We rent inspection robots to grid companies, with a service contract, and need a new wheeled one for the paved roads of outdoor substations. It learns a site once, then drives set rounds alone, day and night, stops, and reads gauges and hot joints with a zoom camera and a thermal camera. Customers' staff treat rentals roughly, so a fitter must be able to change filters and battery without taking the cameras or scanner off. We'll build about 150 a year. It's a premium product, but nobody pays for tooling that such a number can't repay.

Keep it within 1,150 mm long, 650 wide and 1,200 high with the cameras at any angle, and under 110 kg. It should do 1 m/s on the road, climb 15 degree ramps and 50 mm kerbs, turn round in a 1.4 m aisle and run 4 hours on a charge. The cameras sit at least 750 mm up, look any way round without having to unwind, tilt from 20 degrees down to 80 up, and come back to a gauge within half a degree. They must keep seeing in rain. IP54 overall. It has to stop when it touches somebody, and stay put on a ramp if power fails.

Some things are fixed. Each camera is at most 56 x 56 x 112 mm, about half a kilo, with 1/4-20 foot threads. The laser scanner is 160 x 155 x 185 mm, 3.7 kg, with M6 holes in its sides, and needs a clear 190 degree view. Our docks are 36 V: two sprung contacts side by side, 50 mm apart, 305 mm above ground, 150 mm out from the post. We have printers, lathes, a paint line, welding, mills, a laser and press brakes, and suppliers for forgings, mouldings, castings, springs, extrusions, gears, rubber and circuit boards.

## Design

**What the yard asks**

I size loads on 100 kg. A 15° ramp then pulls with 981 × sin 15° = 254 N, and tyre drag adds about 30 N. There is no suspension, so on uneven ground two wheels may carry everything, 490 N each. For kerb shocks on the towers I take 3 g.

**1. Turning in the aisle: four driven wheels, no steering**

The axles are 388 mm apart and the track is 452 mm. Driving the sides in opposite directions turns the robot within a circle of about 1.1 m. With the same wheelbase and 30° of lock, a steered axle needs about 2.3 m. The price is scrub: at a friction of 0.8, each wheel needs about 21 N m to turn on the spot, close to its rating of 24 and well below its peak. Pneumatic 330 mm tyres are the springs.

**2. Motors that don't fit end to end**

Two straight gear motors would share each axle line. Even at the full 650 mm width, a 125 mm motor leaves about 48 mm for its reducer, too little for a two-stage 40:1 unit. So each 200 W motor stands upright on a right-angle reducer.

- Need: if the lower pair alone climbs 15°, (254 + 30) / 2 × 0.165 = 23.4 N m a wheel.
- Motor: 0.64 × 40 × 0.94 = 24 N m rated, 70 peak.
- Reducer: 44 N m rated, 80 peak.
- Drive key, 5 × 5 × 22: about 260 MPa on its flanks at 70 N m, so peak torque is for kerbs and turns only.

The wheel's side load must not reach the reducer. A 42CrMo4 stub axle runs in two 6205 bearings in its own housing. While skidding, 490 N of weight and 392 N of side force bend it with 77 N m at the end of the hub's keyseat: 77,000 / 1,252 mm³ = 62 MPa.

**3. A dry hull that a fitter can open**

The hull is a welded 5052 tub with a 3 mm floor and 4 mm walls. A frame with screwed skins would need a seal along every panel. Two bulkheads make a battery bay between the drive bays. Spacers hold the deck sponge at 3.5 mm from 5, a squeeze of 30%. A fan draws air through a filter under the front base plate, and it leaves through a like hood at the rear. Each bay has a drain valve.

The 36 V, 50 Ah battery holds 1,800 Wh and sits on the floor, where its 17.5 kg helps stability. The electronics take at most about 245 W and level driving about 45 W. Using 80% of the charge gives 1,440 / 290 = 5 h.

**4. Two towers, one for each view**

A scanner above the cameras' swing would stand 1,047 + 185 = 1,232 mm high, over the limit. So the cameras stand at the front and the scanner looks rearward from its own 3 mm sheet mast. The battery lifts out between the towers, with 24 mm to the pedestal and about 10 mm to the radio.

Four posts carry the camera head; the thin pedestal shell keeps weather out and holds four lamps. Its back half comes off to reach the plug inside.

**5. Aiming, and staying aimed**

The housings hang on both ends of one tilt shaft, 850 mm up. One housing on top of the head would use nearly all the height and put the cameras' mass about 136 mm higher.

Both axes use a stepper, a 1.5:1 belt and a 50:1 worm set. A direct belt drive would need a brake; the worm's 4.8° lead angle holds without power, but efficiency falls to about 0.43.

- Pan: 0.25 × 75 × 0.43 = 8 N m. Reaching 60°/s in half a second asks about 0.5 N m (8.8 kg at 161 mm).
- Tilt: 0.33 × 75 × 0.43 = 10.6 N m, rated at 10, against an estimated 1.4 N m of gravity.
- At the 14 N m peak the worm thrusts with 14 / 0.0375 = 373 N, taken by 608 bearings, their carrier and the motor plate.
- Wiper: 1.1 N at 47 mm asks about 0.05 N m of 0.2, even at a friction of 1.

A slip ring under the hollow spindle lets pan turn endlessly. Tilt runs from −30° to +90°, with pins 2° beyond. The carriers' dowels fit a round hole and a slot in the drive plate, so errors in spacing don't stop assembly.

**6. Touching people, and losing power**

Switching edges cover both bumpers. From 1.1 m/s at 2.2 m/s² the robot needs 1.1² / 4.4 = 0.28 m to stop, far more than a 26 mm edge can give. So it must slow to 0.15 m/s within 1.5 m of any obstacle; an edge then stops it in about 10 mm. Ahead, only ordinary sonars see the obstacle, and a missed echo means a blow at 1.1 m/s. In reverse and when turning on the spot, the computer must always keep to 0.15 m/s at the bumpers; so far the model asks this only near obstacles. A safety-rated front scanner with speed monitoring must enforce both limits; the scanner's place has to be worked out.

Spring brakes of 0.64 N m give 0.64 × 40 / 0.165 = 155 N a wheel before the reducer's losses. Brakes of 1.3 N m would let the leading pair pull 630 N, but on a 10° descent the trailing wheels lift at 981 × cos 10° × 186 / 377 = 477 N.

**7. Leads that come apart**

Everything on the electronics tray leaves through six bulkhead plugs and one battery plug, except a bonding lead under one of the tray's screws, so the tray lifts out wired. Tower leads climb inside, through tubes that put each plug above its base plate. Loops in the head give slack for the tilt. Brakes and safety relays have their own 24 V converter, so a short on the other 24 V supply can't drop the brakes on moving wheels.

**Making 150 a year**

- Hull, covers, pedestal, mast, bumpers: 5052 sheet, laser-cut and bent, welded where needed. No tools to repay; each shape must unfold.
- Rim halves: spun, eight a robot, all alike.
- Head body and cover: sand-cast A356 with draft, machined only at seats and holes. The bosses come with the casting.
- Camera tubes: 6063 extrusion, whose section includes sled rails and screw ribs.
- Axles, housings, hubs, caps: turned or milled, with related bearing seats bored in one set-up where they can be.
- Wheel trims: moulded ABS, 600 a year.
- Radio holders, antenna boxes, filter drawers: printed PA12.
- Bought: motors, reducers, worm sets, bearings, slip ring, battery, sensors, tyres, safety edges.

**Putting it together**

1. Press the walls' nuts in, weld and coat the hull, then press in the battery's nuts and the dowels.
2. Fit relays, bumpers, buttons, charging contacts and servo drivers while the bays are empty.
3. Screw on the axle modules from outside, then the gear motors.
4. Fit decks, vents, sensors and covers.
5. Build the front riser, connect the slip ring, close the pedestal; then fit head and cameras.
6. Fit and plug in the mast, then the wheels.
7. Lower in battery and tray, plug them in, close the hatch, insert the filters.

For a battery change, take off four knobs and the hatch, undo seven plugs and the tray's four screws, and lift out the tray. The battery has four more screws. Filters come out over the closed hatch after one thumb screw each.

**Check against the brief**

- Size: met but for the side edges, whose width is still to be checked. 1,002 × 547 mm over bumpers and wheel trims, about 1,005 × 570 mm with the cameras at their worst angles; height at the worst tilt is 850 + √(185² + 68²) = 1,047 mm. The limits are 1,150, 650 and 1,200 mm.
- Mass: estimated at 96 kg; to be weighed. Cables may take it a little over 100; the front scanner, side edges and wider bumpers come on top, and their mass has to be worked out against the limit of 110 kg.
- Speed: met, 1.1 m/s against 1 on clear road up to 10°.
- 15° ramp: 23.4 of 24 N m at 100 kg. The rating is reached at about 103 kg, which the added parts may pass; the upper pair's share must then be worked out, or stronger motors fitted. To be tested at full weight, at 0.3 m/s.
- 50 mm kerb: about 30 N m a wheel of 70 peak, 100 mm clearance under the drain valves; grip to be tested.
- Aisle: met, about 1.1 m of 1.4.
- Four hours: 5 h worked out; to be tested.
- Camera height and travel: met, 850 mm at the tilt axis and about 776 mm at the windows when they look 30° down, against 750; endless pan, −30° to +90° where −20° to +80° is asked.
- Camera fit: met, each housing takes 56 × 56 × 112 mm on a sled slotted for 1/4-20 screws.
- Night: the zoom housing carries a 9 W spot lamp; its reach is to be tested.
- View all round: missed in one sector towards the rear for each camera, where the mast stands in its way; the robot then has to turn. Will the buyer accept that turn?
- Half a degree: the worm's backlash is 0.09°; the whole chain is to be tested.
- Rain: the zoom window has a wiper. The thermal window has only a hood and heater, and the hood gives no cover when it looks up; a way to clear it has to be worked out, then tested.
- IP54: to be tested.
- Stop on touch: missed. The bumpers' edges do it only with the speed limits above, which nothing safety-rated enforces yet; to be tested. The sides have no edge. Edges on rails outside the wheels must cover them, and both bumpers must be widened to cover the rails' ends; 547 + 2 × 26 = 599 mm leaves 51 mm for rails and clearance, and a wheel change takes longer. How the rails are held has to be worked out. A camera housing can also swing about 3 mm past the front edge, so the front bumper must reach further or the pan be limited while driving.
- Holding on a ramp: the brakes can hold 4 × 155 × 0.94 = 580 N against 254; to be tested with light uphill tyres.
- Scanner: met. The mast's sides end behind the scan: at the limits of its 190° the rays pass them with about 35 mm to spare.
- Dock: the contacts match, and the post stays 18 mm clear of the rear edge, less the travel of the dock's springs, which the buyer must tell us; to be tested.
- Service: met, though a battery change means lifting out the tray first.
- Rough handling: not shown; the towers' posts, feet and screws have to be worked out at 3 g.
- Cost: not costed. Whether 150 a year repay the trims' mould, the tubes' die and the head's patterns has to be worked out from suppliers' prices.

The main weakness is height. With the centre of mass estimated 377 mm up and 186 mm behind the front axle, the robot tips at about 26°. It must not be sent beyond 20°. The computer must read the slope from the inertial unit and halt it there. On a 15° descent a stop at 2.2 m/s² pulls with 220 + 254 = 474 N and the uphill wheels lift at 467 N, so on ramps over 10° the computer must set the drivers to slow at 0.7 m/s², which even at 20° pulls with only 70 + 336 = 406 N against 455. From the 0.3 m/s allowed there, that takes 0.43 s, and the brakes close after 0.6. Where it would creep at 0.15 m/s on the level, it must creep at 0.1 on such ramps, so that an edge still stops it in about 10 mm. The halt, the gentler stop and the slower creep aren't in the model yet; they must be added before release and tested on a ramp at full weight. Worm wear and the stepper chips' temperature also need a long test on the first head.

**Not yet safe among people**

The model that follows still lacks the front safety scanner with its speed monitoring, the side edges with their wider bumpers, a cure for the cameras' swing past the front edge, the constant 0.15 m/s limit in reverse and in turns on the spot, and the halt, gentler stop and slower creep for ramps. All of these hold up its release, and so does the view past the mast until the buyer accepts the turn.

design.py (build123d, millimetres) builds the pieces and their assembly, and ends with product, the parts list, where each made piece names the folder of its shop programs. Its other words: bodies: what moves as one, the first standing still; joins: how the copies of a body hold; joints: a tree, each at 0 in the pose drawn; stops: copies that meet at the end of a range; couples: gears, screws, belts and cables; rolls: how it runs on the floor; cables: drawn only; order: each copy with the way it comes from, and how far; show: about six seconds of the product at work; along: threaded on before the wire is fixed; yearly: how many are made in a year; spec: the ratings, loads, sizes and flows of such a product; drives: what moves each axis; unit: two parts of one bought reducer or screw. Part 1 of 6:

FILE: design.py
"""Substation inspection robot: skid-steered chassis, pan-tilt camera head and lidar mast. The head end (-x) is the front."""
import math
from functools import cache

from build123d import *


# ---------------------------------------------------------------- screws
PITCH = {3: 0.5, 4: 0.7, 5: 0.8, 6: 1.0, 8: 1.25}
CLEAR = {3: 3.4, 4: 4.5, 5: 5.5, 6: 6.6, 8: 9.0}
CLINCH = {4: (5.4, 7.9, 2), 5: (6.4, 8.7, 2), 6: (8.7, 11, 4)}  # shank, body, height
STANDOFF_D, DOWEL, DECK_DOWEL_L, TOWER_DOWEL_L = 4.2, (4, 12), 16, 20
PANEL_THREAD, PANEL_HOLE = 16, 16.3  # M16 x 1 of sensors, lamps, buttons and antennas
GLAND_THREAD, GROMMET_HOLE = 12, 40


def ring(r, count, start=0):
    """Points evenly spaced on a circle."""
    return [(r * math.cos(math.radians(start + 360 * k / count)), r * math.sin(math.radians(start + 360 * k / count))) for k in range(count)]


def grid(xs, ys):
    return [(x, y) for x in xs for y in ys]


def both(v, about=0):
    return (about - v, about + v)


# ---------------------------------------------------------------- chassis
HALF_L, HALF_W, CORNER = 353, 178, 58
BELLY, FLOOR_T, HULL_T, HULL_R = 105, 3, 4, 5
FLOOR_Z, WALL_TOP = BELLY + FLOOR_T, 411
INSIDE_W = HALF_W - HULL_T
MITRE = HULL_T * math.tan(math.radians(22.5))  # the walls meet on their inner edges and leave a vee for the weld
SHEET_T, SKIN_T = 3, 2  # brackets, covers; each is bent on a radius of its thickness
BULKHEAD_X, COAMING_Z, SILL_T, SILL_FOOT = 112, 441.5, 6, 408  # bulkheads and sills make a closed rim round the battery bay
PORT_Y, HARNESS_Y, PORT_Z = 126, -48, 380  # the tray's sockets in a bulkhead: one for each driver, one for all else at that end
BULKHEAD_PORTS = grid((-PORT_Y, HARNESS_Y, PORT_Y), [PORT_Z])
TRAY_SOCKET, TRAY_PLUG = (32, 10, 3), (26, 31)  # thread, depth behind the bulkhead's face and flange; thread and height before that face
AIR_WINDOW, AIR_WINDOWS_Y = (56, 36), (8, 72)  # in the bulkheads, between the sockets
DRAINS, DRAIN_HOLE = [(-330, 60), (92, 60), (330, 60)], 8  # one in each bay
DECK_GAP, FOAM_T = 3.5, 5  # spacers keep the gap; the foam is squeezed 1.5, which is 20 to 40 % on a rim that strays by 0.5
DECK_UNDER, DECK_Z, DECK_START = WALL_TOP + DECK_GAP, WALL_TOP + DECK_GAP + HULL_T, 117
LEDGE, LEDGE_SCREW_X, WALL_LEDGE_L = (25, 8), 15, 200  # flat bars that the decks are screwed to
DECK_INNER, DECK_OUTER = grid([BULKHEAD_X + SHEET_T + LEDGE_SCREW_X], (-135, -45, 45, 135)), grid([HALF_L - HULL_T - LEDGE_SCREW_X], both(85))
DECK_DOWELS = [(DECK_INNER[0][0], 0), (DECK_OUTER[0][0], 0)]  # with those in the posts, they bring a tower back to its place
TOWER_X = 219  # pan axis at the front, middle of the mast's feet at the rear
POST, POST_GROOVE, POSTS = 20, (5, 3), grid((152, 262), both(96))
POST_DOWEL = 6  # from a post's middle, both ways
TOWER_DOWELS = [(x + POST_DOWEL, y + POST_DOWEL) for x, y in POSTS[::3]]
TOWER_SCREWS = grid(both(31, TOWER_X), both(50))
TOWER_SOCKET, TOWER_PLUG = (28, 14), (24, 32)  # thread and depth under the socket's seat; thread and height above it
SOCKET_TUBE, SOCKET_SEAT, DECK_GLAND = (34, 22), 540, (250, -30)  # the tube's outside and bore; the sonars' lead has a gland of its own
VENT, VENT_AT, VENT_FOOT, VENT_SCREWS = (66, 58), (207, 55), 14, grid(both(41), both(18))  # sheltered by the base plate
VENT_SLOT_W, VENT_SLOTS = 10, {7: 56, 21: 38}  # the grille in the deck: distance from its middle, length
FILTER_FAN, CAMERA_FAN = (60, 25, 50), (40, 10, 32)  # side, thickness, hole pitch
VENT_PORT, FILTER_MAT, DRAWER_Z, DRAWER_WALL, DRAWER_SCREW_Z = (both(25), (35, 50)), (58, 52, 8), 30, 2, 48  # the drawer passes over the hatch
FRONT_LEADS = {"lamps": (-4, 6, 3), "head": (4, -4, 6), "thermal link": (4, 4, 4.5), "zoom link": (-4, -2, 4.5)}  # at the tower's plug: x, y, diameter
REAR_LEADS = {"lidar": (4, 0, 4), "lidar link": (0, 5, 4.5), "radio": (-6, 0, 4.5), "microphone": (-1, -6, 2.5)}

COVER_L, COVER_W, COVER_CORNER, COVER_START = 390, 206, 68, 137  # lower edge; the facets lean 45 degrees
COVER_Z, COVER_TOP, COVER_TAB = 395, 484, 80
COVER_TONGUE = (118, 436)  # the strip that runs on under the hatch: to this x, up to this z
BASE_T, BASE_L, BASE_W, BASE_CORNER = 10, 303, 118, 18
BASE_Z = COVER_TOP + BASE_T
SONAR_Z, SONAR_PITCH, SONAR_SETBACK = 438, 72, 66
SONAR_HOLE, SONAR_HOLE_Z = (42, 46), 437  # the sensor's face is level with its upper lip, and sees 28 degrees down over the lower one
SONAR_FEET = grid([298], both(36))
SPARE_MOUNT = (216, 462, 16, 50, 36)  # unused antenna mount on the rear cover: x, z, bore, hole pitches
FRONT_COVER_HOLES = {90: [(168, 432)]}  # spare holes, by the way that their facet looks: across, z
REAR_COVER_HOLES = {0: grid([k * SONAR_PITCH / 2 for k in range(-2, 3)], [474]) + grid(both(SONAR_PITCH / 2), [446]) + grid(both(66), [405]), 45: grid(both(12), [464])}
HANDLE_X, HANDLE_Z, HANDLE_PITCH, HANDLE_RISE = 214, 409, 102, 34
HATCH_L, HATCH_W, HATCH_Z, SKIRT_Z, SKIRT_ANGLE = 125, 174, 447, 393, 53
HATCH_LIP = (160, 12)  # half its length, depth; it keeps the gasket pressed across the span
KNOB_X, KNOB_Z, KNOB_D = 82, 414, 42
BLOCK_Z, BLOCK_SCREW_Z = 396, 403  # wedges behind handles and knobs
HANDLE_BLOCK, KNOB_BLOCK = (124, 30), (40, 12)  # length, half the screw pitch

BUMPER_Z, BUMPER_NOSE, BUMPER_R, BUMPER_W = 192, 475, 690, 258
BUMPER_FLANK = [(400, 205), (408, BUMPER_W)]
BUMPER_ROOT_W, BUMPER_FOOT_Z, GUSSET_Y = 112, 144, 68
BUMPER_TOP_SCREWS = grid((-95, -40, 40, 95), [176])  # close under the shelf, where a load on it pulls
BUMPER_SCREWS = BUMPER_TOP_SCREWS + grid(both(40), [154])
RIB_Y, RIB_ANGLE, RIB_L = 106, 50, 128  # from the flange out under each wing
EDGE_H, EDGE_GLAND_Z, RAIL_PORT, RAIL_ACCESS = 26, 130, 8, 10
STOP_Z, STOP_HOLE, BUTTON_Z, BUTTON_PITCH = 300, 22.3, 348, 34
CHARGE_Z, CHARGE_BLOCK, CONTACT_PITCH, CONTACT_D = 305, (120, 80, 14), 50, 36
CHARGE_SCREWS, CHARGE_WINDOW = grid(both(50), both(30)), (80, 28)
CONTACT_SUNK, CONTACT_SEAL, CONTACT_STACK = 3, (13.2, 1.5), (1.6, 6.8, 1.2)  # the pad's seat; the O-ring's room; washer, nut and lug

# ---------------------------------------------------------------- supply and control
BATTERY, BATTERY_X, BATTERY_HOLES = (176, 280, 200), -16, grid(both(38), both(155))  # it lifts straight out between pedestal and radio
BATTERY_FEET, BATTERY_GRIP, BATTERY_GRIP_Y = [(BATTERY_X + x, y) for x, y in BATTERY_HOLES], (115, 76, 45), 50
TRAY_Z, TRAY_L, TRAY_W, TRAY_LIP = 325, 212, 330, 345  # unplugged, it passes the sockets with 3 a side
TRAY_TOP, TRAY_WINDOW = TRAY_Z + SKIN_T, (100, 66)
BATTERY_SOCKET, BATTERY_PLUG = (36, 12), (42, 49)  # thread and height; diameter and height of the plug, whose ring stands above the tray
TRAY_SCREWS, TRAY_PORT, TRAY_GRIPS, TRAY_LUG_L = grid(both(90), both(157)), (14, 114), grid([-30], both(152)), 28
UNITS = {  # on the tray: centre, size, half pitches of its four M4 holes
    "Computer": ((0, -86), (154, 106, 40), (65, 40)),
    "Network switch": ((-58, 112), (84, 52, 28), (32, 17)),
    "Converter": ((72, 112), (56, 52, 32), (19, 17)),
    "Contactor": ((72, 60), (52, 44, 58), (18, 14)),
    "Fuse block": ((70, 3), (62, 66, 34), (22, 24)),
}
REAR_UNITS = {  # on a plate over the rear bay's floor
    "Safety relay": ((270, 68), (99, 114, 23), (38, 45)),
    "Edge relay": ((270, -18), (99, 45, 23), (38, 14)),
    "Safety converter": ((245, -86), (50, 64, 22), (17, 24)),
    "Inertial unit": ((298, -76), (40, 40, 22), (13, 13)),
}
RELAY_PLATE, RELAY_POSTS, RELAY_STANDOFF = (both(52, 270), (-136, 140)), grid(both(38, 270), (-128, 132)), (7.1, 12)
RELAY_Z = BELLY + RELAY_STANDOFF[1]
CONTACTOR_STUDS, FUSE_STUDS, FUSE_WAYS = grid([0], both(11)), grid(both(18), [-25]), (-21, -7, 7, 21)
POWER_BOARD, POWER_BOARD_AT, HEAD_BOARD, PCB_T = (130, 104), (-34, 26), (100, 80), 1.6
POWER_BOARD_HOLES, HEAD_BOARD_HOLES = (grid(both(w / 2 - 5), both(h / 2 - 5)) for w, h in (POWER_BOARD, HEAD_BOARD))
PLUG_H, PLUG_ROWS = 7, {  # y: each plug's x
    -45: {"front left": -40.5, "front right": -13.5, "rear left": 13.5, "rear right": 40.5},
    -30: {"edge in": -54, "edge out": -43, "signals": -22, "front sonars": 0, "rear sonars": 18, "lamps": 36, "fan": 48},
    -16: {"switch": -42, "mast": -30, "safety": 38},
    44: {"computer": -42, "supply": -16, "head": 22, "coil": 48},
}
POWER_PLUGS = {name: (x, y) for y, row in PLUG_ROWS.items() for name, x in row.items()}
HEAD_PLUGS = {"cameras": 33, "slip ring": 15.5, "pan motor": 0.5, "tilt motor": -11.5, "pan sensors": -23.5, "tilt sensors": -35}  # along its lower edge
STEPPER_CHIPS, CHIP_PAD, HEAD_STANDOFF = grid((11, -13), [-12]), (20, 6), 10  # a thermal pad lies under each chip: side, thickness as sold
DRIVER, DRIVER_FLANGE, DRIVER_PLUGS = (72, 80, 26), (104, 3), {"motor": -18, "supply": -6, "control": 6, "encoder": 18}  # case; height and thickness of its back plate
DRIVER_Y, DRIVER_Z, DRIVER_HOLES = PORT_Y, 262, grid(both(28), both(46))

# ---------------------------------------------------------------- wheels; lengths along an axle count from the centre line
AXLES_X, AXLE_Z, WHEEL_Y = (-216, 172), 165, 226
TYRE_R, TYRE_W, BEAD_R, TREAD_BLOCKS = 165, 84, 114.5, 48
RIM_T, RIM_R, VALVE_R = 3, 124, 99
WHEEL_BOLTS, TRIM_SCREWS, VALVE = ring(47.5, 5, 90), ring(40, 5, 126), ring(VALVE_R, 1, 126)
RIM_SCREWS = ring(77, 5, 90 - 14.5) + ring(77, 5, 90 + 14.5)  # behind the spokes
TRIM_R, TRIM_T, TRIM_EDGE, TRIM_FACE, TRIM_DEEP, TRIM_CAP_R = 127, 2.5, 40, 45, 28, 31
SPOKE_PAIR_W, SLOT_W, WINDOW_R, TRIM_DRAFT, TRIM_DISH, TRIM_FLUTE = 52, 23, (61, 116), 6, 95, 0.5
HUB_FACE, HUB_PILOT, HUB_D, HUB_FLANGE, HUB_END = WHEEL_Y - RIM_T, 50, 116, 14, 231
B6205, B6005, B6805, B608 = (25, 52, 15), (25, 47, 12), (25, 37, 7), (8, 22, 7)
# One ring of each bearing is pressed and the other slides, so that no fit is made through the balls. Axles and worms are k5, drawn at their nominal size
SEAT_GRIP, SEAT_PLAY = 0.02, 0.02  # N7 in neck and tilt caps; G6 in axle housings and worm carriers, g6 on spindle and tilt shaft
AXLE_BEARINGS, SLEEVE_END, AXLE_END = (135, 170), 198, 257
AXLE_COLLAR = 33  # inside their chamfers its faces are the abutment of a 6205
END_FLOAT = 0.15  # of axles and tilt shaft, so that no sum of tolerances pinches their bearings
AXLE_SEAL, AXLE_KEY, DRIVE_KEY = (32, 42, 7), (8, 7, 28, 214, 4), (5, 5, 22, 111, 3)  # keys: width, height, length, middle, seat depth
HOUSING_D, HOUSING_START, HOUSING_FLANGE, HOUSING_SCREWS = 84, 132, (120, 188), ring(53, 4, 45)
REDUCER_CBORE, HOUSING_FLATS = (9.5, 5), 98
REDUCER_FACE, REDUCER_SHAFT, MOTOR_Y, MOTOR_UP, MOTOR_L = 122, 16, 50, 72, 125
SERVO_HOLES, SERVO_SPIGOT, SERVO_SHAFT, WHEEL_RATIO = ring(35, 4, 45), 50, 14, 40  # the usual 60 mm servo flange

# ---------------------------------------------------------------- pedestal; x counts from the pan axis
PEDESTAL_L, PEDESTAL_W, PEDESTAL_TOP = 91, 82, 648
SHELL_T, SHELL_R, SHELL_RELIEF = 1.5, 4, 1  # sheet, outside radius of its bends, and how far these stop short of a corner
WING_W, WING_Z, WING_SWEEP, WING_LIP = 158, (551, 607), 14, 8
LAMP_Z, LAMPS_Y, LAMP_LENS = sum(WING_Z) / 2, (64, 124), 15
RISER_T, RISER_SIZE, RISER_POST_D = 8, (148, 144), 16
SHELL_SCREWS, SEAM = grid(both(62), both(60)), 0.2
SHELL_OPENING, SEAM_LAP, SEAM_SEAL = (46, 61), 10, (3, 2)  # half sizes, round the riser's posts; the sponge tape as sold and as squeezed
PAN_BASE, PAN_BASE_Z, PAN_BASE_TOP, PAN_EAR_T = 114, PEDESTAL_TOP + RISER_T, 706, 8
PAN_BASE_SCREWS = ring(57, 4)

# ---------------------------------------------------------------- head
PAN, TILT = 43, 28
PAN_ROOF, SPINDLE_FLANGE, SPINDLE_SCREWS, SPINDLE_BORE = 12, (54, 8), ring(21, 4, 45), 13
SLIP_RING_SCREWS = ring(17.5, 4)[::2]
PAN_BEARINGS, SPACER_L, PAN_PRELOAD, PAN_SEAL = (714, 737), 11, 0.16, (30, 47, 5)  # the preload first takes up the end play of both 6005s
NECK_D, NECK_Z, NECK_FLANGE, NECK_SPIGOT = 60, 708, (84, 726), 56
NECK_SCREWS = ring(36, 8, 22.5)
HEAD_Z, HEAD_TOP, HEAD_W, HEAD_FRONT, HEAD_SPLIT, HEAD_BACK = 732, 918, 86, -82, 72, 113
BARREL_X, BARREL_R, HEAD_WALL, HEAD_DRAFT = -41, 72, 7, 1.2
HEAD_SEAT_Z, CHEEK_Y, TILT_Z = 736, 82, 850  # the seats lie 1.5 and more under the cast skin
SEAT_WALL = 6.5  # bosses inside the casting give the seats' screws this much thread
GASKET_SHEET, GASKET_T = 1.5, 1.2  # as cut, and as the screws squeeze it
HEAD_COVER_SCREWS = grid(both(77), (HEAD_Z + 9, HEAD_TOP - 9))
DRIVE_PLATE_T, DRIVE_PLATE_SCREWS = 5, grid(both(74), (HEAD_Z + 23, HEAD_TOP - 23))
HEAD_DOWELS = grid(both(75), [HEAD_Z + 33])
DOWEL_SLOT_W, DOWEL_SLOT_L = DOWEL[0] + 0.04, 5  # in the drive plate, for the second dowel of each pair
DRIVE_PORT, HEAD_BOARD_AT = (52, 780), (15, 845)
TILT_BEARING, TILT_SEAL, TILT_CAP_D, TILT_SPIGOT, TILT_CAP_SCREWS = 73, (25, 35, 7), 72, 46, ring(30, 4, 45)
TILT_END_D, TILT_BORE, TILT_SHOULDER, TILT_END, SET_SCREW_Y, TILT_PORT_Y = 22, 14, 90, 122, 116, 25
TILT_PORT, TILT_SPACER_L = (40, 11), 8
TILT_RANGE, TILT_OVERRUN, STOP_PIN, STOP_R, STOP_BOSS = (-30, 90), 2, (6, 18), 28.5, 12  # from level; the hard stops lie 2 degrees further
STOP_SPREAD = (TILT_RANGE[1] - TILT_RANGE[0]) / 2 + TILT_OVERRUN + 2 * math.degrees(math.asin(STOP_PIN[0] / 2 / STOP_R))
CHEEK_STOPS = [(x, TILT_Z + z) for angle in (90 + STOP_SPREAD, 90 - STOP_SPREAD) for x, z in ring(STOP_R, 1, angle)]  # down, up
WHEEL_STOP, WHEEL_STOP_OUT = ring(STOP_R, 1, 90 - sum(TILT_RANGE) / 2), 7

MODULE, WORM_TEETH, WORM_D, WORM_L, BACKLASH = 1.5, 50, 18, 28, 0.03  # backlash off worm and wheel each: 0.09 degrees in all
LEAD = math.pi * MODULE  # a lead angle of 4.8 degrees: it locks itself
WORM_CENTRES = (MODULE * WORM_TEETH + WORM_D) / 2
WHEEL_FACE, WHEEL_BOSS, WHEEL_HUB, WHEEL_HUB_D, WHEEL_KEY = 14, 3, 12, 42, (6, 6, 22, 3.5)
WHEEL_D, WHEEL_SET_SCREWS, WHEEL_KEY_Z = MODULE * (WORM_TEETH + 3), (120, 180), (WHEEL_HUB - WHEEL_BOSS) / 2
THROAT_R, WORM_PIN, WORM_PIN_Z = WORM_D / 2 - MODULE, (3, 12), 20
MAGNET_AT = ring(29, 1, 180 - TILT_RANGE[0])  # it meets its switch at the lower end of the tilt, so home is always sought downward
PAN_WORM_Z = PAN_BEARINGS[1] + B6005[2] + WHEEL_BOSS + WHEEL_FACE / 2
TILT_WORM_Y = -(TILT_BEARING - TILT_SPACER_L - WHEEL_BOSS - WHEEL_FACE / 2)
SHIM_T, WORM_SHIM_T, BELT_TRAVEL = 0.5, 0.3, 3  # they set backlash, the preload of the worm's bearings and belt tension
CARRIER_START, CARRIER_L, CARRIER_FRONT, CARRIER_SIDES, CARRIER_BACK = -32, 33, -13, (-14, 17), HEAD_SPLIT - WORM_CENTRES - SHIM_T  # from the worm's middle
WORM_BEARINGS, CARRIER_SCREWS, MOTOR_PLATE_SCREWS = (-29, 26), both(24), grid([18.5], both(8))
HOME_SCREWS, MOTOR_PLATE_T, CARRIER_DOWELS, DOWEL_DEEP = grid(both(10), [13.5]), 4, both(12), 9
STEPPER_AT, STEPPER_HOLES, STEPPER_L = (3, 40), grid(both(15.5), both(15.5)), 60  # NEMA 17
PULLEYS, PULLEY_X = {30: 18.6, 20: 12.2}, 38  # GT2 teeth: diameter

# ---------------------------------------------------------------- camera housings; z runs forward from the tilt axis, y is up
CAMERA_Y, CAMERA_R, CAMERA_FLAT, CAMERA_CREASE, TUBE_L, TUBE_WALL = 161, 68, 37, -27, 124, 2.5
CAP_SCREWS = grid(both(50), [34]) + grid(both(46), [-43])
LAND_X, HUB_NOSE, HUB_SCREWS, CROWN_RIB = 57, 34, grid(both(18), both(12)), 14
CAP_FACE, HOOD_TIP, HOOD_T, WINDOW_D, WINDOW_T, THERMAL_D = 23, 60, 3.5, 80, 3, 46
CAP_POCKET, REAR_POCKET, REAR_CAP_L, REAR_FLOOR = 92, 108, 21, 13
CAP_BAND = (0.8, 8)  # the step round a front cap, next to the tube: depth, width
SHIELD_R, SHIELD_T, SHIELD_EDGE, SHIELD_BACK, SHIELD_SCREWS, LAMP_PORT = 69, 1.5, 20, 138, (-90, -40, 40, 90), -65
SHIELD_TIP, SHIELD_PORT = TUBE_L + GASKET_T + HOOD_TIP - 9, 8
SPOT_Y, SPOT_D, SPOT_Z = 106, 50, (-10, 130)
WIPER_AT, WIPER_L, WIPER_PARK, WIPER_SWEEP = (-52, -20), 80, 68, 76
WIPER_SPIGOT, WIPER_EARS = (8, 4), grid([0], both(12))  # they clock the motor, and with it its end switches
SLED_Y, SLED_W, SLED_PLAY, SLED_FRONT, SLED_SCREWS = -28, 66, 0.3, 90, grid(both(16), [-10])
BUFFER_Z, BUFFER, FAN_Z, TERMINAL_Z, HEATER_Z = 56, (20, 37), -100, -55, -8
CAMERA_SCREWS = grid([0], both(20, BUFFER_Z))

# ---------------------------------------------------------------- mast
MAST_FRONT, MAST_BACK, MAST_W, MAST_CORNER, MAST_TOP = 156, 268, 81.5, 22, 948
VISOR_X = (208, 231)
MAST_NOTCH = [(VISOR_X[0], MAST_TOP), (VISOR_X[0], 935), (VISOR_X[1], 935), (MAST_BACK, 735)]
BAR, FOOT_H, FOOT_SCREW_Z, BAR_HOLES_Y, BAR_PORT = 16, 45, 529, 55, 12
FEET_X = both(31, TOWER_X)
FOOT_HOLES, FOOT_HOLE = grid((-29, 0, 29), [FOOT_H / 2]), 24  # for lightness
MAST_BARS = [(FEET_X[0], 905), (FEET_X[0], 717), (FEET_X[1], 660)]
LIDAR_X, LIDAR_Z, LIDAR, LIDAR_SCREWS = 210, 742, (160, 155, 185), [(222, 802), (222, 882)]
RADIO_X, RADIO_W, RADIO_Z = (85, 140), 90, (588, 720)
HOOD_W, HOOD_SEAT, PINCH_SCREW = MAST_W - MAST_CORNER - 5, 20, (128, 733)  # a screw in each side of the hood pinches the radio
MAST_SPARE = (TOWER_X - 8, 507)  # a small hole low in each side
MAST_PLUG_Z, MAST_WASHER_T = 880, 3  # a screw and washer shut a spare mount in the mast's front
HOOD_SCREWS, CRADLE_SCREWS, RADIO_PORT_Z, RADIO_PORT, COAX_PORT = grid(both(40), [736]), grid(both(32), [568]), 566, 22, 14
ANTENNA_BOX, ANTENNA_BOX_AT, ANTENNA_OUT, BOX_WALL = (44, 74, 44), (215, 609), 25, 3
ANTENNA_SCREWS = grid(both(28), both(27))


# ================================================================ features that many pieces share
def facing(axis, at):
    """The plane square to an axis ("+x", "-y", ...) at that coordinate, with its normal along it. Its own x and y run along +y and +z, +x and +z, or +x and +y, as far as its hand allows."""
    normal = Vector(*[(1 if axis[0] == "+" else -1) * (axis[1] == a) for a in "xyz"])
    across = {"+x": (0, 1, 0), "-x": (0, -1, 0), "+y": (-1, 0, 0), "-y": (1, 0, 0), "+z": (1, 0, 0), "-z": (1, 0, 0)}[axis]
    return Plane(origin=Vector(*[at * (axis[1] == a) for a in "xyz"]), x_dir=across, z_dir=normal)


def spots(plane, points=((0, 0),)):
    return [plane.location * Pos(x, y) for x, y in points]


def bore(plane, points, d, depth):
    """Flat-ended holes that go in from the plane."""
    with Locations(*spots(plane, points)):
        Cylinder(d / 2, depth, align=(Align.CENTER, Align.CENTER, Align.MAX), mode=Mode.SUBTRACT)


def drill(plane, points, d, depth):
    """Blind holes that end in the drill's point."""
    bore(plane, points, d, depth)
    with Locations(*spots(plane.offset(-depth), points)):
        Cone(0, d / 2, d / 2 / math.tan(math.radians(59)), align=(Align.CENTER, Align.CENTER, Align.MAX), mode=Mode.SUBTRACT)


def tap(plane, points, d, depth):
    """Blind threads: the tap drill goes three pitches deeper."""
    bore(plane, points, d, depth)
    drill(plane, points, d - PITCH[d], depth + 3 * PITCH[d])


def countersink(plane, points, d, depth):
    """Clearance holes for ISO 10642 screws."""
    bore(plane, points, CLEAR[d], depth)
    with Locations(*spots(plane, points)):
        Cone(CLEAR[d] / 2, 1.12 * d, 1.12 * d - CLEAR[d] / 2, align=(Align.CENTER, Align.CENTER, Align.MAX), mode=Mode.SUBTRACT)


def boss(plane, points, d, height):
    with Locations(*spots(plane, points)):
        Cylinder(d / 2, height, align=(Align.CENTER, Align.CENTER, Align.MIN))


def block(xs, ys, zs, mode=Mode.ADD):
    with Locations((sum(xs) / 2, sum(ys) / 2, sum(zs) / 2)):
        Box(abs(xs[1] - xs[0]), abs(ys[1] - ys[0]), abs(zs[1] - zs[0]), mode=mode)


def turn_at(a, b, c):
    """Degrees by which the way a-b-c turns left at b."""
    return math.degrees(math.atan2((b[0] - a[0]) * (c[1] - b[1]) - (b[1] - a[1]) * (c[0] - b[0]), (b[0] - a[0]) * (c[0] - b[0]) + (b[1] - a[1]) * (c[1] - b[1])))


def figure(points, plane=Plane.XY):
    """A closed sketch through (x, y) or (x, y, corner radius)."""
    if sum(turn_at(points[k - 2], points[k - 1], p) for k, p in enumerate(points)) < 0:
        points = points[::-1]
    with BuildSketch(plane) as sketch:
        Polygon(*[p[:2] for p in points], align=None)
        for x, y, r in (p for p in points if len(p) > 2 and p[2]):
            fillet(sketch.vertices().sort_by_distance((x, y, 0))[0], r)
    return sketch.sketch


def plate(xs, ys, r, plane=Plane.XY):
    return figure([(xs[0], ys[0], r), (xs[1], ys[0], r), (xs[1], ys[1], r), (xs[0], ys[1], r)], plane)


def mirrored(half):
    """Points on one side of the x axis, continued by their mirror image."""
    return half + [(p[0], -p[1], *p[2:]) for p in half[::-1]]


def bent(points, t, r, plane=Plane.XY):
    """Section of bent sheet: the points follow one face, the metal lies to their left, and r is the inside radius."""
    near, far = [], []
    for k, p in enumerate(points):
        a, b = (points[k - 1], p) if k else (p, points[1])
        angle = turn_at(a, p, points[k + 1]) if 0 < k < len(points) - 1 else 0
        way, reach = math.atan2(b[1] - a[1], b[0] - a[0]) + math.radians(90 + angle / 2), t / math.cos(math.radians(angle / 2))
        near.append((*p, angle and (r + t if angle > 0 else r)))
        far.append((p[0] + reach * math.cos(way), p[1] + reach * math.sin(way), angle and (r if angle > 0 else r + t)))
    return figure(near + far[::-1], plane)


def fold(edge, span, leg, angle=90):
    """A flange of the thin sheet of pedestal and vent hoods. The plane lies on the outside of the flat, with its y along the start of the bend and its z inward; the leg is drawn from the bend's end."""
    centre = Axis(edge.offset(SHELL_R).origin, -edge.y_dir)
    revolve(plate((span[0] + SHELL_RELIEF, span[1] - SHELL_RELIEF), (0, SHELL_T), 0, Plane(edge.location * Plane.YZ.location)), centre, angle)
    add(extrude(figure(leg, edge), amount=SHELL_T, mode=Mode.PRIVATE).rotate(centre, angle))


def turned(outside, inside=(), edge=0.5):
    """Half section of a turned piece from its steps (diameter, from z, to z), with a lead-in chamfer on every outer corner."""
    points = [(d / 2, z) for d, *zs in outside for z in zs]
    points += [(d / 2, z) for d, *zs in inside for z in zs][::-1] or [(0, points[-1][1]), (0, points[0][1])]
    out = []
    for a, b, c in zip([points[-1], *points], points, [*points[1:], points[0]]):
        cut = min(edge, 0.4 * math.dist(a, b), 0.4 * math.dist(b, c)) if b[0] and turn_at(a, b, c) > 89 else 0
        out += [tuple(u + (v - u) * cut / math.dist(b, p) for u, v in zip(b, p)) for p in (a, c)] if cut else [b]
    return figure(out, Plane.XZ)


def keyseat(shaft_d, width, length, middle, depth):
    """A round-ended seat on the +x side of a shaft that lies along z."""
    with BuildSketch(facing("+x", shaft_d / 2 - depth)) as seat:
        with Locations((0, middle)):
            SlotOverall(length, width, rotation=90)
    extrude(seat.sketch, amount=depth + 1, mode=Mode.SUBTRACT)


def octagon(length, width, corner, start):
    """Plan of one end of the robot, from x = start."""
    return mirrored([(start, width), (length - corner, width), (length, width - corner)])


# ================================================================ chassis; pieces of one end are built at the rear
def hull_facet(side, inset=0):
    """A corner facet of the hull, facing out; its y is the height."""
    normal = Vector(1, side, 0).normalized()
    return Plane(origin=Vector(HALF_L - CORNER / 2, side * (HALF_W - CORNER / 2), 0) - normal * inset, x_dir=(-side, 1, 0), z_dir=normal)


def cover_facet(angle, z):
    """The outer face of an end cover that looks that way (0 is +x), on the facet's middle line at height z; the side facets count from x = 0."""
    out = Vector(math.cos(math.radians(angle)), math.sin(math.radians(angle)), 0)
    foot = {0: (COVER_L, 0), 45: (COVER_L - COVER_CORNER / 2, COVER_W - COVER_CORNER / 2), 90: (0, COVER_W)}[abs(angle)]
    origin = Vector(foot[0], math.copysign(foot[1], angle), z) - out * (z - COVER_Z)
    return Plane(origin=origin, x_dir=(1, 0, 0) if abs(angle) == 90 else (-out.Y, out.X, 0), z_dir=out + Vector(0, 0, 1))


def skirt_y(z):
    return HATCH_W + (HATCH_Z - z) / math.tan(math.radians(SKIRT_ANGLE))


def skirt(side):
    """The outer face of the hatch's skirt at the height of the knobs."""
    lean = math.radians(SKIRT_ANGLE)
    return Plane(origin=(0, side * skirt_y(KNOB_Z), KNOB_Z), x_dir=(1, 0, 0), z_dir=(0, side * math.sin(lean), math.cos(lean)))


def sonar_faces():
    """Where the five sensors of one end sit on their bracket, facing out."""
    faces = [Plane(origin=(COVER_L - SONAR_SETBACK, y, SONAR_Z), x_dir=(0, 1, 0), z_dir=(1, 0, 0)) for y in (-SONAR_PITCH, 0, SONAR_PITCH)]
    for side in (-1, 1):
        out = Vector(1, side, 0).normalized()
        faces.append(Plane(origin=cover_facet(45 * side, SONAR_Z).origin - out * (SONAR_SETBACK - SONAR_Z + COVER_Z), x_dir=(-side, 1, 0), z_dir=out))
    return faces


BLOCK_SCREWS = [(end * x + s, BLOCK_SCREW_Z) for x, pitch in ((HANDLE_X, HANDLE_BLOCK[1]), (KNOB_X, KNOB_BLOCK[1])) for end in (-1, 1) for s in both(pitch)]
DRIVER_SCREWS = [(y + u, DRIVER_Z + v) for y in both(DRIVER_Y) for u, v in DRIVER_HOLES]
UNIT_SCREWS, REAR_UNIT_SCREWS = ([p for (x, y), _, (u, v) in units.values() for p in grid(both(u, x), both(v, y))] for units in (UNITS, REAR_UNITS))
POWER_BOARD_POSTS = [(POWER_BOARD_AT[0] + x, POWER_BOARD_AT[1] + y) for x, y in POWER_BOARD_HOLES]
BUTTONS = grid(both(BUTTON_PITCH / 2), [BUTTON_Z])


@cache
def make_floor():
    with BuildPart() as floor:
        extrude(figure(mirrored([(-HALF_L, HALF_W - CORNER, HULL_R + HULL_T), (CORNER - HALF_L, HALF_W, 3), (HALF_L - CORNER, HALF_W, 3), (HALF_L, HALF_W - CORNER, HULL_R + HULL_T)])), amount=FLOOR_T)
        bore(facing("+z", FLOOR_T), BATTERY_FEET, CLINCH[6][0], FLOOR_T)
        bore(facing("+z", FLOOR_T), RELAY_POSTS, RELAY_STANDOFF[0], FLOOR_T)
        bore(facing("+z", FLOOR_T), DRAINS, DRAIN_HOLE, FLOOR_T)
    return floor.part


@cache
def make_side_wall():
    """Lies flat; its y is the height above the ground."""
    with BuildPart() as wall:
        extrude(plate(both(HALF_L - CORNER - MITRE), (FLOOR_Z, WALL_TOP), 0), amount=HULL_T)
        face = facing("+z", HULL_T)
        bore(face, grid(AXLES_X, [AXLE_Z]), HOUSING_D + 0.4, HULL_T)
        bore(face, [(x + u, AXLE_Z + v) for x in AXLES_X for u, v in HOUSING_SCREWS], CLINCH[6][0], HULL_T)
        bore(face, BLOCK_SCREWS, CLEAR[4], HULL_T)
    return wall.part


def end_wall(rear):
    with BuildPart() as wall:
        short = MITRE * math.sqrt(0.5)
        extrude(bent(mirrored([(HALF_L - CORNER + short, short - HALF_W), (HALF_L, CORNER - HALF_W)]), HULL_T, HULL_R, facing("+z", FLOOR_Z)), amount=WALL_TOP - FLOOR_Z)
        face = facing("+x", HALF_L)
        bore(face, BUMPER_SCREWS, CLINCH[6][0], HULL_T)
        bore(face, [(0, EDGE_GLAND_Z)], GLAND_THREAD + 0.3, HULL_T)
        if rear:
            bore(hull_facet(-1), [(0, STOP_Z)], STOP_HOLE, HULL_T)
            bore(hull_facet(-1), BUTTONS, PANEL_HOLE, HULL_T)
            bore(hull_facet(1), [(0, BUTTON_Z)], PANEL_HOLE, HULL_T)  # the brakes' key switch
            bore(face, [(y, CHARGE_Z + z) for y, z in CHARGE_SCREWS], CLEAR[4], HULL_T)
            extrude(plate(both(CHARGE_WINDOW[0] / 2), both(CHARGE_WINDOW[1] / 2, CHARGE_Z), 8, face), amount=-HULL_T, mode=Mode.SUBTRACT)
    return wall.part


@cache
def make_front_wall():
    return end_wall(rear=False)


@cache
def make_rear_wall():
    return end_wall(rear=True)


@cache
def make_bulkhead():
    face, corner = facing("+x", BULKHEAD_X + SHEET_T), 10  # the lower corners clear the floor's weld
    half = [(INSIDE_W - corner, FLOOR_Z), (INSIDE_W, FLOOR_Z + corner), (INSIDE_W, COAMING_Z)]
    with BuildPart() as bulkhead:
        extrude(figure(half + [(-y, z) for y, z in half[::-1]], face), amount=-SHEET_T)
        bore(face, BULKHEAD_PORTS, TRAY_SOCKET[0] + 0.3, SHEET_T)
        for y in AIR_WINDOWS_Y:
            extrude(plate(both(AIR_WINDOW[0] / 2, y), both(AIR_WINDOW[1] / 2, PORT_Z), 8, face), amount=-SHEET_T, mode=Mode.SUBTRACT)
        bore(face, DRIVER_SCREWS, CLINCH[4][0], SHEET_T)
    return bulkhead.part


@cache
def make_sill():
    """Lies flat; its y is the height above the ground. It stands inside the wall, clear of the hatch's skirt."""
    with BuildPart() as sill:
        extrude(plate(both(BULKHEAD_X), (SILL_FOOT, COAMING_Z), 0), amount=SILL_T)
    return sill.part


def ledge(length, screws, out=LEDGE_SCREW_X, dowel=True):
    """Its top is z = 0, and its welded edge x = 0."""
    width, thick = LEDGE
    with BuildPart() as bar:
        block((0, width), both(length / 2), (-thick, 0))
        bore(Plane.XY, [(out, y) for _, y in screws], 5, thick)
        if dowel:
            bore(Plane.XY, [(out, 0)], DOWEL[0], thick)
    return bar.part


@cache
def make_bulkhead_ledge():
    return ledge(2 * INSIDE_W, DECK_INNER)


@cache
def make_wall_ledge():
    return ledge(WALL_LEDGE_L, DECK_OUTER)


TRAY_LUG_SCREW = INSIDE_W - TRAY_SCREWS[-1][1]


@cache
def make_tray_lug():
    return ledge(TRAY_LUG_L, [(0, 0)], TRAY_LUG_SCREW, dowel=False)


DECK_PLAN = octagon(HALF_L, HALF_W, CORNER, DECK_START)
FILTER_FAN_SCREWS, CAMERA_FAN_SCREWS = (grid(both(pitch / 2), both(pitch / 2)) for _, _, pitch in (FILTER_FAN, CAMERA_FAN))


@cache
def make_deck():
    with BuildPart() as deck:
        face = facing("+z", DECK_Z)
        extrude(figure(DECK_PLAN, face), amount=-HULL_T)
        bore(face, DECK_INNER + DECK_OUTER + POSTS, CLEAR[5], HULL_T)
        bore(face, SONAR_FEET, CLINCH[5][0], HULL_T)
        bore(face, [(TOWER_X, 0)], TOWER_SOCKET[0] + 0.3, HULL_T)
        with BuildSketch(face):
            for y, length in VENT_SLOTS.items():
                with Locations(*grid(VENT_AT[:1], both(y, VENT_AT[1]))):
                    SlotOverall(length, VENT_SLOT_W)
        extrude(amount=-HULL_T, mode=Mode.SUBTRACT)
        bore(face, [(VENT_AT[0] + x, VENT_AT[1] + y) for x, y in VENT_SCREWS], CLINCH[4][0], HULL_T)
        bore(face, [(VENT_AT[0] + x, VENT_AT[1] + y) for x, y in FILTER_FAN_SCREWS], CLEAR[3], HULL_T)
        bore(face, [DECK_GLAND], GLAND_THREAD + 0.3, HULL_T)
        bore(face, DECK_DOWELS, DOWEL[0] + SEAT_PLAY, HULL_T)
    return deck.part


@cache
def make_deck_gasket():
    """A closed frame on walls and ledges; it grips the six spacers and the two dowels."""
    face, width = facing("+z", DECK_UNDER), LEDGE[0]
    with BuildPart() as gasket:
        extrude(figure(DECK_PLAN, face), amount=-FOAM_T)
        extrude(figure([(*p, 5) for p in octagon(HALF_L - HULL_T - width, HALF_W - 10, 35, BULKHEAD_X + SHEET_T + width)], face), amount=-FOAM_T, mode=Mode.SUBTRACT)
        bore(face, DECK_INNER + DECK_OUTER, 9.4, FOAM_T)
        bore(face, DECK_DOWELS, DOWEL[0] - 0.2, FOAM_T)
    return gasket.part


@cache
def make_tower_post():
    height = COVER_TOP - SKIN_T - DECK_Z
    with BuildPart() as post:
        extrude(plate(both(POST / 2), both(POST / 2), 0), amount=height)
        with PolarLocations(POST / 2, 4):  # plain grooves for the profile's slots
            Box(2 * POST_GROOVE[1], POST_GROOVE[0], 2 * height, mode=Mode.SUBTRACT)
        for face in (facing("+z", height), facing("-z", 0)):
            tap(face, [(0, 0)], 5, 15)
        drill(facing("+z", height), [(POST_DOWEL, POST_DOWEL)], DOWEL[0], DOWEL_DEEP + 1)
    return post.part


SOCKET_TUBE_L = SOCKET_SEAT - DECK_Z
SOCKET_TUBE_STEPS = [(TOWER_SOCKET[0], -TOWER_SOCKET[1], -2.5), (TOWER_SOCKET[0] - 1.6, -2.5, 0), (SOCKET_TUBE[0], 0, SOCKET_TUBE_L)]
SOCKET_THREAD_L, SOCKET_BORE_L = TOWER_SOCKET[1] + 2, TOWER_SOCKET[1] + 6


@cache
def make_socket_tube():
    """Stands on the deck and passes the base plate's grommet, so that the socket lies inside the tower and is plugged once that is screwed down."""
    with BuildPart() as tube:
        revolve(turned(SOCKET_TUBE_STEPS), Axis.Z)
        top = facing("+z", SOCKET_TUBE_L)
        bore(top, [(0, 0)], SOCKET_TUBE[1], SOCKET_TUBE_L + TOWER_SOCKET[1])
        bore(top, [(0, 0)], TOWER_SOCKET[0] - 1, SOCKET_BORE_L)
        bore(top, [(0, 0)], TOWER_SOCKET[0], SOCKET_THREAD_L)
    return tube.part


DRAWER_FRONT, DRAWER_BACK, DRAWER_W = -VENT[0] / 2, FILTER_MAT[0] / 2 + DRAWER_WALL, FILTER_MAT[1] / 2 + DRAWER_WALL
MAT_Z = (DRAWER_Z + DRAWER_WALL, DRAWER_Z + DRAWER_WALL + FILTER_MAT[2])
DRAWER_TOP, FLUE = MAT_Z[1] + DRAWER_WALL, [both(size / 2 - DRAWER_WALL) for size in FILTER_MAT[:2]]

@cache
def make_vent_hood():
    """Air passes its three sheltered sides, the mat and the deck; the front one has the fan in it. The closed side, with the drawer, looks at the hatch.
    Its corners are welded, and it is bedded on the deck in sealant."""
    (side, height), play = VENT, 0.4
    flat, drop, inside = side / 2 - SHELL_R, height - SHELL_R, side / 2 - SHELL_T - SEAM
    with BuildPart() as hood:
        for x, y in ((flat, flat - SHELL_RELIEF), (flat - SHELL_RELIEF, flat)):
            block(both(x), both(y), (height - SHELL_T, height))
        for s in (-1, 1):
            fold(Plane(origin=(0, s * flat, height), x_dir=(0, s, 0), z_dir=(0, 0, -1)), both(flat), mirrored([(0, inside), (drop, inside)]))
            fold(Plane(origin=(s * flat, 0, height), x_dir=(s, 0, 0), z_dir=(0, 0, -1)), both(flat), mirrored([(0, side / 2), (drop - SHELL_R, side / 2)]))
            foot = [(s * (side / 2 - SHELL_T), SHELL_R + 1), (s * (side / 2 - SHELL_T), 0), (s * (side / 2 + VENT_FOOT), 0)]
            extrude(bent(foot[::s], SHELL_T, SHELL_R - SHELL_T, Plane.XZ), amount=side / 2, both=True)
        for axis, at in (("+x", side / 2), ("+y", side / 2), ("-y", -side / 2)):
            extrude(plate(*VENT_PORT, 3, facing(axis, at)), amount=-SHELL_T, mode=Mode.SUBTRACT)
        extrude(plate(both(DRAWER_W + play), (DRAWER_Z - play, DRAWER_TOP + play), 0.5, facing("-x", DRAWER_FRONT)), amount=-SHELL_T, mode=Mode.SUBTRACT)
        bore(facing("-x", DRAWER_FRONT), [(0, DRAWER_SCREW_Z)], CLINCH[4][0], SHELL_T)
        extrude(plate(both(side / 2 + VENT_FOOT), both(side / 2), 10), amount=height, mode=Mode.INTERSECT)
        bore(facing("+z", SHELL_T), VENT_SCREWS, CLEAR[4], SHELL_T)
    return hood.part


@cache
def make_vent_shelf():
    """Welded into the hood; the drawer lies on it."""
    face, inside = facing("+z", DRAWER_Z), both(VENT[0] / 2 - SHELL_T)
    with BuildPart() as shelf:
        extrude(plate(inside, inside, 1, face), amount=-SHELL_T)
        extrude(plate(*FLUE, 2, face), amount=-SHELL_T, mode=Mode.SUBTRACT)
    return shelf.part


@cache
def make_filter_drawer():
    """With its thumb screw out it is drawn toward the middle of the robot, through the slot between hatch and base plate."""
    grip = DRAWER_FRONT - 34
    with BuildPart() as drawer:
        block((DRAWER_FRONT, DRAWER_BACK), both(DRAWER_W), (DRAWER_Z, DRAWER_TOP))
        block((DRAWER_FRONT - DRAWER_WALL, DRAWER_FRONT), both(DRAWER_W + 1.5), (DRAWER_Z, DRAWER_SCREW_Z + 6))
        block((grip, DRAWER_FRONT), both(12), (DRAWER_Z, DRAWER_Z + 3))
        block((grip, grip + 3), both(12), (DRAWER_Z, DRAWER_Z + 8))
        block(both(FILTER_MAT[0] / 2), both(FILTER_MAT[1] / 2), MAT_Z, Mode.SUBTRACT)
        block(*FLUE, (MAT_Z[1], DRAWER_TOP), Mode.SUBTRACT)  # the mat is tucked under this rim
        for x, y in grid(*FLUE):  # a cross carries the mat
            block((math.copysign(1, x), x), (math.copysign(1, y), y), (DRAWER_Z, MAT_Z[0]), Mode.SUBTRACT)
        bore(facing("+x", DRAWER_FRONT), [(0, DRAWER_SCREW_Z)], CLEAR[4], DRAWER_WALL)
    return drawer.part


@cache
def make_sonar_bracket():
    x, y, corner = COVER_L - SONAR_SETBACK, COVER_W - SONAR_SETBACK, COVER_CORNER - SONAR_SETBACK * (2 - math.sqrt(2))
    start = DECK_Z + 2 * SKIN_T
    with BuildPart() as bracket:
        extrude(bent(mirrored([(x - corner - 1, -y - 1), (x, corner - y)]), SKIN_T, SKIN_T, facing("+z", start)), amount=SONAR_Z + 16 - start)
        extrude(bent([(SONAR_FEET[0][0] - 10, DECK_Z), (x, DECK_Z), (x, start + 1)], SKIN_T, SKIN_T, Plane.XZ), amount=50, both=True)
        for face in sonar_faces():
            bore(face, [(0, 0)], PANEL_HOLE, SKIN_T)
        bore(facing("+z", DECK_Z + SKIN_T), SONAR_FEET, CLEAR[5], SKIN_T)
    return bracket.part


def end_cover(rear):
    """Five facets bent from one blank; two tabs lie between the posts and the base plate."""
    rise = COVER_TOP - COVER_Z - 2 * SKIN_T * math.tan(math.pi / 8) * math.sqrt(0.5)  # up to where the tabs' bends begin
    with BuildPart() as form:
        loft([figure(octagon(COVER_L - k, COVER_W - k, COVER_CORNER - k * (2 - math.sqrt(2)), COVER_START), facing("+z", COVER_Z + k)) for k in (0, rise)], ruled=True)
        fillet([e for e in form.edges() if e.center().X > COVER_START + 1 and e.bounding_box().size.Z > 1], 2 * SKIN_T)
    facets = [f for f in form.faces() if 0.1 < f.normal_at().Z < 0.9]
    with BuildPart() as cover:
        for facet in facets:
            add(Solid.thicken(facet, -SKIN_T))
        edge = COVER_W - (COVER_TOP - COVER_Z)
        tab = extrude(bent([(edge + 9, COVER_TOP - 9), (edge, COVER_TOP), (COVER_TAB, COVER_TOP)], SKIN_T, SKIN_T, facing("+x", COVER_START)), amount=POSTS[-1][0] + 14 - COVER_START, mode=Mode.PRIVATE)
        tongue = extrude(bent([(COVER_W, COVER_Z), (COVER_W + COVER_Z - COVER_TONGUE[1], COVER_TONGUE[1])], SKIN_T, SKIN_T, facing("+x", COVER_TONGUE[0])), amount=COVER_START - COVER_TONGUE[0], mode=Mode.PRIVATE)
        add([tab, tongue, tab.mirror(Plane.XZ), tongue.mirror(Plane.XZ)])
        bore(facing("+z", COVER_TOP), POSTS, CLEAR[6], SKIN_T)
        bore(facing("+z", COVER_TOP), TOWER_DOWELS, CLEAR[5], SKIN_T)
        for angle, across in ((0, (-SONAR_PITCH, 0, SONAR_PITCH)), (-45, [0]), (45, [0])):
            with BuildSketch(cover_facet(angle, SONAR_HOLE_Z)):
                with Locations(*grid(across, [0])):
                    Ellipse(SONAR_HOLE[0] / 2, SONAR_HOLE[1] / 2)
            extrude(amount=-SKIN_T, mode=Mode.SUBTRACT)
        for side in (-1, 1):
            bore(cover_facet(90 * side, HANDLE_Z), grid(both(HANDLE_PITCH / 2, HANDLE_X), [0]), CLEAR[6], SKIN_T)
            if rear:
                x, z, d, along, up = SPARE_MOUNT
                bore(cover_facet(90 * side, z), [(x, 0)], d, SKIN_T)
                bore(cover_facet(90 * side, z), grid(both(along / 2, x), both(up / 2)), CLEAR[4], SKIN_T)
        for angle in (-90, -45, 0, 45, 90):
            for across, z in (REAR_COVER_HOLES if rear else FRONT_COVER_HOLES).get(abs(angle), ()):
                bore(cover_facet(angle, z), [(across, 0)], CLEAR[3], SKIN_T)
    return cover.part


@cache
def make_front_cover():
    return end_cover(rear=False)


@cache
def make_rear_cover():
    return end_cover(rear=True)


@cache
def make_base_plate():
    with BuildPart() as base:
        extrude(figure([(*p, 3) for p in octagon(BASE_L, BASE_W, BASE_CORNER, COVER_START)]), amount=BASE_T)
        face = facing("+z", BASE_T)
        countersink(face, POSTS, 5, BASE_T)
        bore(face, TOWER_SCREWS, CLEAR[6], BASE_T)
        bore(face, [(TOWER_X, 0)], GROMMET_HOLE, BASE_T)
        bore(face, TOWER_DOWELS, DOWEL[0] + SEAT_PLAY, BASE_T)
    return base.part


@cache
def make_hatch():
    with BuildPart() as hatch:
        foot = skirt_y(SKIRT_Z)
        extrude(bent([(foot, SKIRT_Z), (HATCH_W, HATCH_Z), (-HATCH_W, HATCH_Z), (-foot, SKIRT_Z)], SKIN_T, SKIN_T, Plane.YZ), amount=HATCH_L, both=True)
        (half, deep), root = HATCH_LIP, HATCH_L - 3 * SKIN_T
        lip = extrude(bent([(HATCH_L, HATCH_Z - deep), (HATCH_L, HATCH_Z), (root, HATCH_Z)], SKIN_T, SKIN_T, Plane.XZ), amount=half, both=True, mode=Mode.PRIVATE)
        for side in (-1, 1):
            block((side * root, side * HATCH_L), both(half + SKIN_T), (HATCH_Z - SKIN_T, HATCH_Z), Mode.SUBTRACT)
            bore(skirt(side), grid(both(KNOB_X), [0]), 7.5, SKIN_T)
        add([lip, lip.mirror(Plane.YZ)])
    return hatch.part


@cache
def make_hatch_gasket():
    """A closed frame on bulkheads and sills."""
    with BuildPart() as gasket:
        extrude(plate(both(BULKHEAD_X + 6.5), both(INSIDE_W - 2), 2), amount=-FOAM_T)
        extrude(plate(both(BULKHEAD_X - 5), both(INSIDE_W - SILL_T - 6), 4), amount=-FOAM_T, mode=Mode.SUBTRACT)
    return gasket.part


def wedge_section(face, top):
    """Corners (y, z) of a block that fills the room between the side wall and the inside of a sloping face."""
    inner = face.offset(-SKIN_T)
    y = lambda z: inner.origin.Y - (z - inner.origin.Z) * inner.z_dir.Z / inner.z_dir.Y
    return [(HALF_W, BLOCK_Z), (y(BLOCK_Z + 2), BLOCK_Z), (y(BLOCK_Z + 2), BLOCK_Z + 2), (y(top), top), (HALF_W, top)]


HANDLE_WEDGE, KNOB_WEDGE = wedge_section(cover_facet(90, HANDLE_Z), 417), wedge_section(skirt(1), 426)


@cache
def make_handle_block():
    """Carries the lifting load from a handle into the side wall."""
    with BuildPart() as wedge:
        extrude(figure(HANDLE_WEDGE, Plane.YZ), amount=HANDLE_BLOCK[0] / 2, both=True)
        tap(cover_facet(90, HANDLE_Z).offset(-SKIN_T), grid(both(HANDLE_PITCH / 2), [0]), 5, 9.5)
        tap(facing("-y", HALF_W), grid(both(HANDLE_BLOCK[1]), [BLOCK_SCREW_Z]), 4, 9.2)
    return wedge.part


@cache
def make_knob_block():
    with BuildPart() as wedge:
        extrude(figure(KNOB_WEDGE, Plane.YZ), amount=KNOB_BLOCK[0] / 2, both=True)
        tap(skirt(1).offset(-SKIN_T), [(0, 0)], 6, 14)
        tap(facing("-y", HALF_W), grid(both(KNOB_BLOCK[1]), [BLOCK_SCREW_Z]), 4, 9.2)
    return wedge.part


BUMPER_ARC = math.degrees(math.asin(BUMPER_W / BUMPER_R))  # half the angle that rail and safety edge span
BUMPER_AXIS = Axis((BUMPER_NOSE - BUMPER_R, 0, 0), (0, 0, 1))
GUSSET_FOOT = BUMPER_FOOT_Z + SHEET_T - BUMPER_Z  # gussets and ribs reach the flange's heel


@cache
def make_bumper_plate():
    flat = HALF_L + 2 * SHEET_T
    with BuildPart() as bumper:
        extrude(figure(mirrored([(flat, BUMPER_ROOT_W + 22), (*BUMPER_FLANK[0], 20), BUMPER_FLANK[1], (BUMPER_NOSE + 1, BUMPER_W)]), facing("+z", BUMPER_Z)), amount=-SHEET_T)
        with Locations(BUMPER_AXIS.position + Vector(0, 0, BUMPER_Z)):
            Cylinder(BUMPER_R, 20, rotation=(0, 0, 180), mode=Mode.INTERSECT)
        extrude(bent([(flat + 1, BUMPER_Z), (HALF_L, BUMPER_Z), (HALF_L, BUMPER_FOOT_Z)], SHEET_T, SHEET_T, Plane.XZ), amount=BUMPER_ROOT_W, both=True)
        bore(facing("+x", HALF_L + SHEET_T), BUMPER_SCREWS, 7, SHEET_T)
    return bumper.part


@cache
def make_bumper_gusset():
    """Its origin is the corner between the bumper's flange and its underside."""
    with BuildPart() as gusset:
        extrude(figure([(6, 0), (92, 0), (92, -8, 3), (14, GUSSET_FOOT, 5), (0, GUSSET_FOOT), (0, -6)]), amount=SHEET_T / 2, both=True)
    return gusset.part


@cache
def make_bumper_rib():
    with BuildPart() as rib:
        extrude(figure([(8, 0), (RIB_L, 0), (RIB_L, -18, 3), (30, GUSSET_FOOT, 5), (0, GUSSET_FOOT), (0, -6)]), amount=SHEET_T / 2, both=True)
    return rib.part
